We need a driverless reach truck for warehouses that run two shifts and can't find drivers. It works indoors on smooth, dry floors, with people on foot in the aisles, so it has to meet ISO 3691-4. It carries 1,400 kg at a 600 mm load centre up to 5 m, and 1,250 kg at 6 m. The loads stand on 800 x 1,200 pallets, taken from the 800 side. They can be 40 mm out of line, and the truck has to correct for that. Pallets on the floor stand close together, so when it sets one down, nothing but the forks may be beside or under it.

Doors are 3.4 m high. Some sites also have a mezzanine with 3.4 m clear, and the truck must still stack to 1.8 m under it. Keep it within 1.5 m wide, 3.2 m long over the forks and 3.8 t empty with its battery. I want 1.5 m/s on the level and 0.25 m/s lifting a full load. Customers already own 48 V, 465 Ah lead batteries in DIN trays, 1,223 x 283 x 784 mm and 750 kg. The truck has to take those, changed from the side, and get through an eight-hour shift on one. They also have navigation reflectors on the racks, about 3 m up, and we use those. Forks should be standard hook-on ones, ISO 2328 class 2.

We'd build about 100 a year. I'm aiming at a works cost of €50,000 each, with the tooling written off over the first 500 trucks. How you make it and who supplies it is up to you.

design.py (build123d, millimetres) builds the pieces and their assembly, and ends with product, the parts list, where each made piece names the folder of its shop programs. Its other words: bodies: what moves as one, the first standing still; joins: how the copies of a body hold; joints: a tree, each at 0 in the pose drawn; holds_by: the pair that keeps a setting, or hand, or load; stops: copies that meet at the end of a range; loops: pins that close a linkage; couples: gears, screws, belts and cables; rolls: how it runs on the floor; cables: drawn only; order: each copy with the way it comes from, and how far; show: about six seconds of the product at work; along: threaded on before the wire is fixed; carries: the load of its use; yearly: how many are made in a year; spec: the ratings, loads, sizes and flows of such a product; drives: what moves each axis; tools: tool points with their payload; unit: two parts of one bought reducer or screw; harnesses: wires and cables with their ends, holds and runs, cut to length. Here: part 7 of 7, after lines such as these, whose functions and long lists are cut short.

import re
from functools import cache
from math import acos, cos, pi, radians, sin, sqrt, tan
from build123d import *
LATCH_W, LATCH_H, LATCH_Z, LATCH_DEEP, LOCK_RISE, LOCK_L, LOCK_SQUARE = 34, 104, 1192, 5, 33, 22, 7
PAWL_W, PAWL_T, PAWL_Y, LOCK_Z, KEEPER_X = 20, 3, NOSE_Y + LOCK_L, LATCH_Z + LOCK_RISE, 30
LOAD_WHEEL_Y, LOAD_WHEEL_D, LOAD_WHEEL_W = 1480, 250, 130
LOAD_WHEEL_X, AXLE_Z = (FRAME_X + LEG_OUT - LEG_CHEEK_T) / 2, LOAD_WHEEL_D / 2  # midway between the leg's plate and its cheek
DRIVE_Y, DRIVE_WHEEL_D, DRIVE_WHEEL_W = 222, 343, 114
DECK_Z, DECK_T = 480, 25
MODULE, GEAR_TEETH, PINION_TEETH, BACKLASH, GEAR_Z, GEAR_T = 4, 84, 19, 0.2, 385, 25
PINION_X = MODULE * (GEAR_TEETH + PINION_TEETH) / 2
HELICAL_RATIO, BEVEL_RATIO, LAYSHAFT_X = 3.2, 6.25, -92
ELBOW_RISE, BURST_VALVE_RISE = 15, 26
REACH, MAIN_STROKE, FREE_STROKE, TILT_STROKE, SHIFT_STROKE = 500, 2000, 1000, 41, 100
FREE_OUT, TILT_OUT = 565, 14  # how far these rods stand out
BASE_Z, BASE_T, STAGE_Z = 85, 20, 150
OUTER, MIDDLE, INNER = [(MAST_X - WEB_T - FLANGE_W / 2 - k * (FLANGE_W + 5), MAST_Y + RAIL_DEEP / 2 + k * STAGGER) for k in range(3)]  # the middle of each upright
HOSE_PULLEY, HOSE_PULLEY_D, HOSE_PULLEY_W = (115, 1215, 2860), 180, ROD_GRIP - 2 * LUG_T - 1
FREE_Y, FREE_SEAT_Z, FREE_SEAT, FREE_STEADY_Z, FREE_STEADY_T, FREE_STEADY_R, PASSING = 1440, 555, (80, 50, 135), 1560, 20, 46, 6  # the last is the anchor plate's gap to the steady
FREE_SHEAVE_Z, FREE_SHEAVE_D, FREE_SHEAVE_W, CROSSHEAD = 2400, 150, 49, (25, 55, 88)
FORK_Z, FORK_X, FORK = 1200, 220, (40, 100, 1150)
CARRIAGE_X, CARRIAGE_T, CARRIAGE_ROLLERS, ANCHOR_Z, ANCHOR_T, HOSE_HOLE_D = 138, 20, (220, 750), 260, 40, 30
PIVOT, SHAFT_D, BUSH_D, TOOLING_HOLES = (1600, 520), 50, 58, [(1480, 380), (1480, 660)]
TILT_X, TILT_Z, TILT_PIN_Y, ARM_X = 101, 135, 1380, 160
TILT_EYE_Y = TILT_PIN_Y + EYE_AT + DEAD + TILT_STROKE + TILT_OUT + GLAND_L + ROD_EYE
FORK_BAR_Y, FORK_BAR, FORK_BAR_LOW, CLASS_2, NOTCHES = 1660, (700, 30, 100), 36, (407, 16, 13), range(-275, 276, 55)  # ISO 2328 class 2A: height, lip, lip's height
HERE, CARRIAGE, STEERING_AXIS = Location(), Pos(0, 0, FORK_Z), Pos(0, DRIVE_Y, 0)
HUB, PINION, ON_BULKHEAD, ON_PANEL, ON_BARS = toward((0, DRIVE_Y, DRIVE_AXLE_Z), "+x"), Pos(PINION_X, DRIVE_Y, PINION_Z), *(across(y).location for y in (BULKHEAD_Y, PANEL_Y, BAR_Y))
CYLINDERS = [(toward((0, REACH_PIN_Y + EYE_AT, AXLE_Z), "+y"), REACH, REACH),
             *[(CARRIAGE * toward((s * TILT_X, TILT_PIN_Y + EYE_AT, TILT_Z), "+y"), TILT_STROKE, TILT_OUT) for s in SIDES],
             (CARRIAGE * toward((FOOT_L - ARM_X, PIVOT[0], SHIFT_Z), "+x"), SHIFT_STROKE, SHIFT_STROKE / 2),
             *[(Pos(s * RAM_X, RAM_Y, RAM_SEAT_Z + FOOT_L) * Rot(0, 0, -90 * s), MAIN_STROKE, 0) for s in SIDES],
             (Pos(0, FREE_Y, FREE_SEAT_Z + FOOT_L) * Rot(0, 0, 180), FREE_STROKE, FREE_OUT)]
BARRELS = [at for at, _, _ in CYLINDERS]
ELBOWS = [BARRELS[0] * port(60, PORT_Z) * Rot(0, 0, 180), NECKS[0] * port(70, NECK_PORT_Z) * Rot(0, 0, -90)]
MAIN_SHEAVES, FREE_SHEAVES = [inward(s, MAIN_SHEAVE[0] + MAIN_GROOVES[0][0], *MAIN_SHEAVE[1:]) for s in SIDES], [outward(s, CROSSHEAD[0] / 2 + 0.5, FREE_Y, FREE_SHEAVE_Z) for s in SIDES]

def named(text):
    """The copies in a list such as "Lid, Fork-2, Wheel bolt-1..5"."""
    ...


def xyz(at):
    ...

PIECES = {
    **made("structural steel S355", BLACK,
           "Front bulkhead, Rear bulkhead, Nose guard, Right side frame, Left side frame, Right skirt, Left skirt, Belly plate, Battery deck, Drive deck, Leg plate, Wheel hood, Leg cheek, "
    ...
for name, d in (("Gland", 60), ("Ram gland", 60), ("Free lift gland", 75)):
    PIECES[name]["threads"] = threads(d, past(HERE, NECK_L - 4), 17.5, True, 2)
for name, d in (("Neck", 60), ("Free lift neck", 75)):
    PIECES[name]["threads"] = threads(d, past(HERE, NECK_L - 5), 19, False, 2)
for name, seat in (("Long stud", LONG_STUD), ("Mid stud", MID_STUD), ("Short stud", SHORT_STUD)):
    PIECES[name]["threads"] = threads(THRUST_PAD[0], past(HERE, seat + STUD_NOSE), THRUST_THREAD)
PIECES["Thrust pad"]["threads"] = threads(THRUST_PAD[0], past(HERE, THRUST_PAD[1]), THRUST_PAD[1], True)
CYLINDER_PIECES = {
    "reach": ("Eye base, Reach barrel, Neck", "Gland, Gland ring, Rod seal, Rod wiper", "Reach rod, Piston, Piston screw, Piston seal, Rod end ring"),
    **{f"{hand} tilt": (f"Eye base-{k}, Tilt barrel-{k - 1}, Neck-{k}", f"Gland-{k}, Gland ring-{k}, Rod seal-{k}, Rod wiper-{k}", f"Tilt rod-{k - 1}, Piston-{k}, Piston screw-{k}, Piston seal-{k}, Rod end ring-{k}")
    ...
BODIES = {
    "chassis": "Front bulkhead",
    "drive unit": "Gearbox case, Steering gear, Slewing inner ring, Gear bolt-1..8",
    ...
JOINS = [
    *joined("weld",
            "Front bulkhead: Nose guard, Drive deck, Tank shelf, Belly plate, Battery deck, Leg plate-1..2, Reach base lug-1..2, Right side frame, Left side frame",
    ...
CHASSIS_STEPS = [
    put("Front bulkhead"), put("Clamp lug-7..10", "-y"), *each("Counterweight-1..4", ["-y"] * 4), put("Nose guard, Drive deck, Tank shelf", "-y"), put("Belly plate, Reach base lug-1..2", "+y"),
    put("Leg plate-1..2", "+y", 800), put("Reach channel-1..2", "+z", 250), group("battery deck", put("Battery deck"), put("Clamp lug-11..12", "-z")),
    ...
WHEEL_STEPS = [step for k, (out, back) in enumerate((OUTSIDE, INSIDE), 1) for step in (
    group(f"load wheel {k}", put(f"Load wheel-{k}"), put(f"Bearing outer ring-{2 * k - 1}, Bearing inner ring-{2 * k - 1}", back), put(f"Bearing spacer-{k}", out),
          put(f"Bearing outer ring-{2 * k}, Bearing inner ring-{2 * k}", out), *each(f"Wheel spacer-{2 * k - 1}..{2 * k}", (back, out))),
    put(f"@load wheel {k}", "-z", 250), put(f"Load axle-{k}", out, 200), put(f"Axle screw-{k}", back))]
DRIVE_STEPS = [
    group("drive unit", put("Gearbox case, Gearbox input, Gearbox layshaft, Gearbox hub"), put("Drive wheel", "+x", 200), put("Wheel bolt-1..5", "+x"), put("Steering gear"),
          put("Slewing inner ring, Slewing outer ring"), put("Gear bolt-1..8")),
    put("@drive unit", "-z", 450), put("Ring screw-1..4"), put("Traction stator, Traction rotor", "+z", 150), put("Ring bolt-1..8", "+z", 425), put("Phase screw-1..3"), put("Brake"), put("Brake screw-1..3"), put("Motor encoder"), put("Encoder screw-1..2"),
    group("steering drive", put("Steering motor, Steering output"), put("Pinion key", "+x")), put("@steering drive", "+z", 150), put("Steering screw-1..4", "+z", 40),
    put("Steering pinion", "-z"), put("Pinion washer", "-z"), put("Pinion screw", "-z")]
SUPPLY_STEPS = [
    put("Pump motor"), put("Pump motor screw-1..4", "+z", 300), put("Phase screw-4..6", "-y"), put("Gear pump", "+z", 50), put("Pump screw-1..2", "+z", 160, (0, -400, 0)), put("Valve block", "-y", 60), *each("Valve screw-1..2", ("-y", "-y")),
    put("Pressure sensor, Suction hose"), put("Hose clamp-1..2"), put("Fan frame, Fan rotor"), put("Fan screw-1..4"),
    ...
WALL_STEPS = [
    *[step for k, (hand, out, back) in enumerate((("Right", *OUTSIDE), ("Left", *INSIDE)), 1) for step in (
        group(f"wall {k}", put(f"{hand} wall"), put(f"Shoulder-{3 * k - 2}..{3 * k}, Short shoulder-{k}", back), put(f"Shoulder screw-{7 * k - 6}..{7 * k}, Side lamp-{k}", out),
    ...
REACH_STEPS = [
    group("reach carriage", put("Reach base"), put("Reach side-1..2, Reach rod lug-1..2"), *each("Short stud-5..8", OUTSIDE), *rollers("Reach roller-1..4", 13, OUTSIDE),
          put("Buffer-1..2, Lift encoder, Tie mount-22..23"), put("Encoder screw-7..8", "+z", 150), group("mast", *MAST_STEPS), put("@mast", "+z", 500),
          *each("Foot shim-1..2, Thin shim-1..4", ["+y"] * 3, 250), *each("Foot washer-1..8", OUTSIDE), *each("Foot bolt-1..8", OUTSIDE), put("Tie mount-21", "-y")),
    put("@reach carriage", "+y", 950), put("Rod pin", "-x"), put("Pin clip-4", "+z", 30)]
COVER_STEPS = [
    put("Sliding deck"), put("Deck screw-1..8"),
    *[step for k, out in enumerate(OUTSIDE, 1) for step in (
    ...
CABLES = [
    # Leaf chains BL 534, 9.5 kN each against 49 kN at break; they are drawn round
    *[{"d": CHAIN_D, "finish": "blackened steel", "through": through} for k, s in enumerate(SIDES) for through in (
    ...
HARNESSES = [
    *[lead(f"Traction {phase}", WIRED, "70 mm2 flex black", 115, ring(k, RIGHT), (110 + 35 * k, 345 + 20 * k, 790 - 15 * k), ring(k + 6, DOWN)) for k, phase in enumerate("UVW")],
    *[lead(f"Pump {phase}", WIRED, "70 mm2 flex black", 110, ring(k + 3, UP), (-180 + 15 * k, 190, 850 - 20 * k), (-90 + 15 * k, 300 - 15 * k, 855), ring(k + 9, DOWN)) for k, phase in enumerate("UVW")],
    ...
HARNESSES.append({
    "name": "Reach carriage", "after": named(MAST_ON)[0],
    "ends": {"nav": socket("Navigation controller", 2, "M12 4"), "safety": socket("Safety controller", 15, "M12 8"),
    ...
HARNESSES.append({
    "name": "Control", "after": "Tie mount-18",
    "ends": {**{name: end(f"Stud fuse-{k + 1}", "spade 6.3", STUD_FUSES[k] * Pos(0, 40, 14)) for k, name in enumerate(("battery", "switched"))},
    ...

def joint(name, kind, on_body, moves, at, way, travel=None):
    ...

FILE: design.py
def stroke_of(name):
    _, stroke, out = CYLINDERS[list(CYLINDER_PIECES).index(name)]
    return -out, stroke - out


def stops_of(axis, name):
    """The piston meets the base at one end and the gland at the other."""
    shell, guide, moving = map(named, CYLINDER_PIECES[name])
    return [{"joint": axis, "at": at, "between": [moving[1], end[0]]} for at, end in zip(stroke_of(name), (shell, guide))]


def drive(axis, by, rated, peak, speed):
    return {"joint": axis, "by": named(by), "rated": rated, "peak": peak, "speed": speed, "brake": axis != "steer"}  # load-holding valves lock the cylinders


HANDS = (("right", 1), ("left", -1))
PAYLOAD, LOAD_CENTRE = 1400, (0, FORK_BAR_Y + FORK_BAR[1] + FORK[0] + 600, FORK_Z)
product = {
    "name": "Autonomous reach truck",
    "yearly": 100,
    "pieces": PIECES,
    "bodies": {body: named(copies) for body, copies in BODIES.items()},
    "joins": JOINS,

    "joints": [
        joint("steer", "hinge", "chassis", "drive unit", (0, DRIVE_Y, GEAR_Z + GEAR_T + 22), "+z", (-90, 90)),
        joint("travel", "hinge", "drive unit", "drive wheel", HUB, "+x"),
        joint("layshaft", "hinge", "drive unit", "layshaft", (LAYSHAFT_X, DRIVE_Y, 300), "+z"),
        joint("rotor", "hinge", "chassis", "rotor", (0, DRIVE_Y, DECK_Z), "+z"),
        joint("pinion", "hinge", "chassis", "pinion", (PINION_X, DRIVE_Y, DECK_Z), "+z"),
        *[joint(f"{hand} load wheel", "hinge", "chassis", f"{hand} load wheel", (s * LOAD_WHEEL_X, LOAD_WHEEL_Y, AXLE_Z), "+x") for hand, s in HANDS],
        joint("reach", "slide", "chassis", "outer mast", (0, OUTER[1], AXLE_Z), "+y", stroke_of("reach")),
        joint("main lift", "slide", "outer mast", "middle mast", (0, MIDDLE[1], STAGE_Z), "+z", stroke_of("right ram")),
        joint("inner stage", "slide", "middle mast", "inner mast", (0, INNER[1], STAGE_Z), "+z", stroke_of("right ram")),
        joint("free lift", "slide", "inner mast", "crosshead", (0, FREE_Y, FREE_SHEAVE_Z), "+z", stroke_of("free lift")),
        joint("carriage", "slide", "inner mast", "carriage", (0, INNER[1], FORK_Z + CARRIAGE_ROLLERS[0]), "+z", [2 * v for v in stroke_of("free lift")]),
        *[joint(f"{hand} {kind} sheave", "hinge", body, f"{hand} {kind} sheave", at, "+x")
          for kind, body, places in (("main", "middle mast", MAIN_SHEAVES), ("free", "crosshead", FREE_SHEAVES)) for (hand, _), at in zip(HANDS, places)],
        joint("hose pulley", "hinge", "middle mast", "hose pulley", HOSE_PULLEY, "+x"),
        {**joint("hood lock", "hinge", "chassis", "hood lock", (0, PAWL_Y - LOCK_L / 2, LOCK_Z), "+y", (0, 90)), "holds_by": named("Hood latch, Lock barrel")},
        joint("tilt", "hinge", "carriage", "tilt frame", CARRIAGE * Pos(0, *PIVOT), "+x", (-2, 4)),
        *[joint(f"{hand} tilt barrel", "hinge", "carriage", f"{hand} tilt barrel", (s * TILT_X, TILT_PIN_Y, FORK_Z + TILT_Z), "+x") for hand, s in HANDS],
        *[joint(f"{hand} tilt rod", "slide", f"{hand} tilt barrel", f"{hand} tilt rod", (s * TILT_X, TILT_EYE_Y, FORK_Z + TILT_Z), "+y", stroke_of("right tilt")) for hand, s in HANDS],
        joint("side shift", "slide", "tilt frame", "forks", CARRIAGE * Pos(0, *PIVOT), "+x", stroke_of("shift"))],
    "stops": [*stops_of("reach", "reach"), *stops_of("main lift", "right ram"), *stops_of("free lift", "free lift"), *stops_of("right tilt rod", "right tilt"), *stops_of("side shift", "shift")],
    "loops": [{"between": [f"{hand} tilt rod", "tilt frame"], "at": [s * TILT_X, TILT_EYE_Y, FORK_Z + TILT_Z], "axis": [1, 0, 0]} for hand, s in HANDS],
    "couples": [
        {"follows": "layshaft", "drive": "travel", "ratio": BEVEL_RATIO, "between": named("Gearbox layshaft, Gearbox hub"), "unit": True},
        {"follows": "rotor", "drive": "layshaft", "ratio": -HELICAL_RATIO, "between": named("Gearbox input, Gearbox layshaft"), "unit": True},
        {"follows": "pinion", "drive": "steer", "ratio": -GEAR_TEETH / PINION_TEETH, "between": named("Steering pinion, Steering gear")},
        # Leaf chains, not cables, pull these two
        {"follows": "inner stage", "drive": "main lift", "ratio": 1, "cable": True},
        {"follows": "carriage", "drive": "free lift", "ratio": 2, "cable": True}],
    "rolls": {"along": [0, 1, 0], "wheels": [["travel", "Drive wheel-1"], ["right load wheel", "Load wheel-1"], ["left load wheel", "Load wheel-2"]], "driven_by": "travel"},
    # 5 kW through 20:1 gives 1.7 m/s; the cylinders work at 120 bar, and the relief opens at 140
    # Main lift and tilt have two cylinders each; one is named, with the force of both
    "drives": [drive("travel", "Traction stator, Traction rotor", 450, 1100, 570), drive("steer", "Steering motor, Steering output", 400, 900, 70),
               drive("reach", "Reach barrel, Reach rod", 13900, 16200, 100), drive("main lift", "Foot base-2, Piston-5", 45000, 53000, 150),
               drive("free lift", "Free lift barrel, Free lift piston", 39800, 46500, 150), drive("right tilt rod", "Eye base-2, Piston-2", 47000, 55000, 20),
               drive("side shift", "Foot base, Shift rod", 13900, 16200, 50)],
    "tools": [{"on": "Fork-1", "at": list(LOAD_CENTRE), "payload_kg": PAYLOAD}],  # up to 5 m of lift; 1,250 kg at 6 m
    "carries": [{"on": named("Fork-1..2"), "newtons": round(PAYLOAD * 9.81)}],
    "cables": CABLES,
    "harnesses": HARNESSES,
    "order": [*CHASSIS_STEPS, *WHEEL_STEPS, *DRIVE_STEPS, *SUPPLY_STEPS, *WALL_STEPS, *REACH_STEPS, *COVER_STEPS],
    "show": [{"move": {"free lift": 50, "right tilt rod": 20}, "seconds": 0.8}, {"move": {"reach": -REACH}, "seconds": 1.2}, {"move": {"travel": 360, "steer": 30}, "seconds": 1.2},
             {"move": {"travel": 0, "steer": 0, "free lift": FREE_STROKE - FREE_OUT}, "seconds": 1.2}, {"move": {"main lift": 1100}, "seconds": 1.5},
             {"move": {"reach": 0, "side shift": 40, "right tilt rod": 0}, "seconds": 1.2}, {"move": {"main lift": 0, "side shift": 0}, "seconds": 1.2}, {"move": {"free lift": 0}, "seconds": 0.8}],
    "spec": {"grams": 3_000_000, "volts": 48,
             "flows": [{"of": "oil", "bar": 120, "in": xyz(ELBOWS[0] * Pos(18, 0, ELBOW_RISE)), "out": xyz(BARRELS[0] * Pos(0, 0, 30)), "bore": 5}]},
}
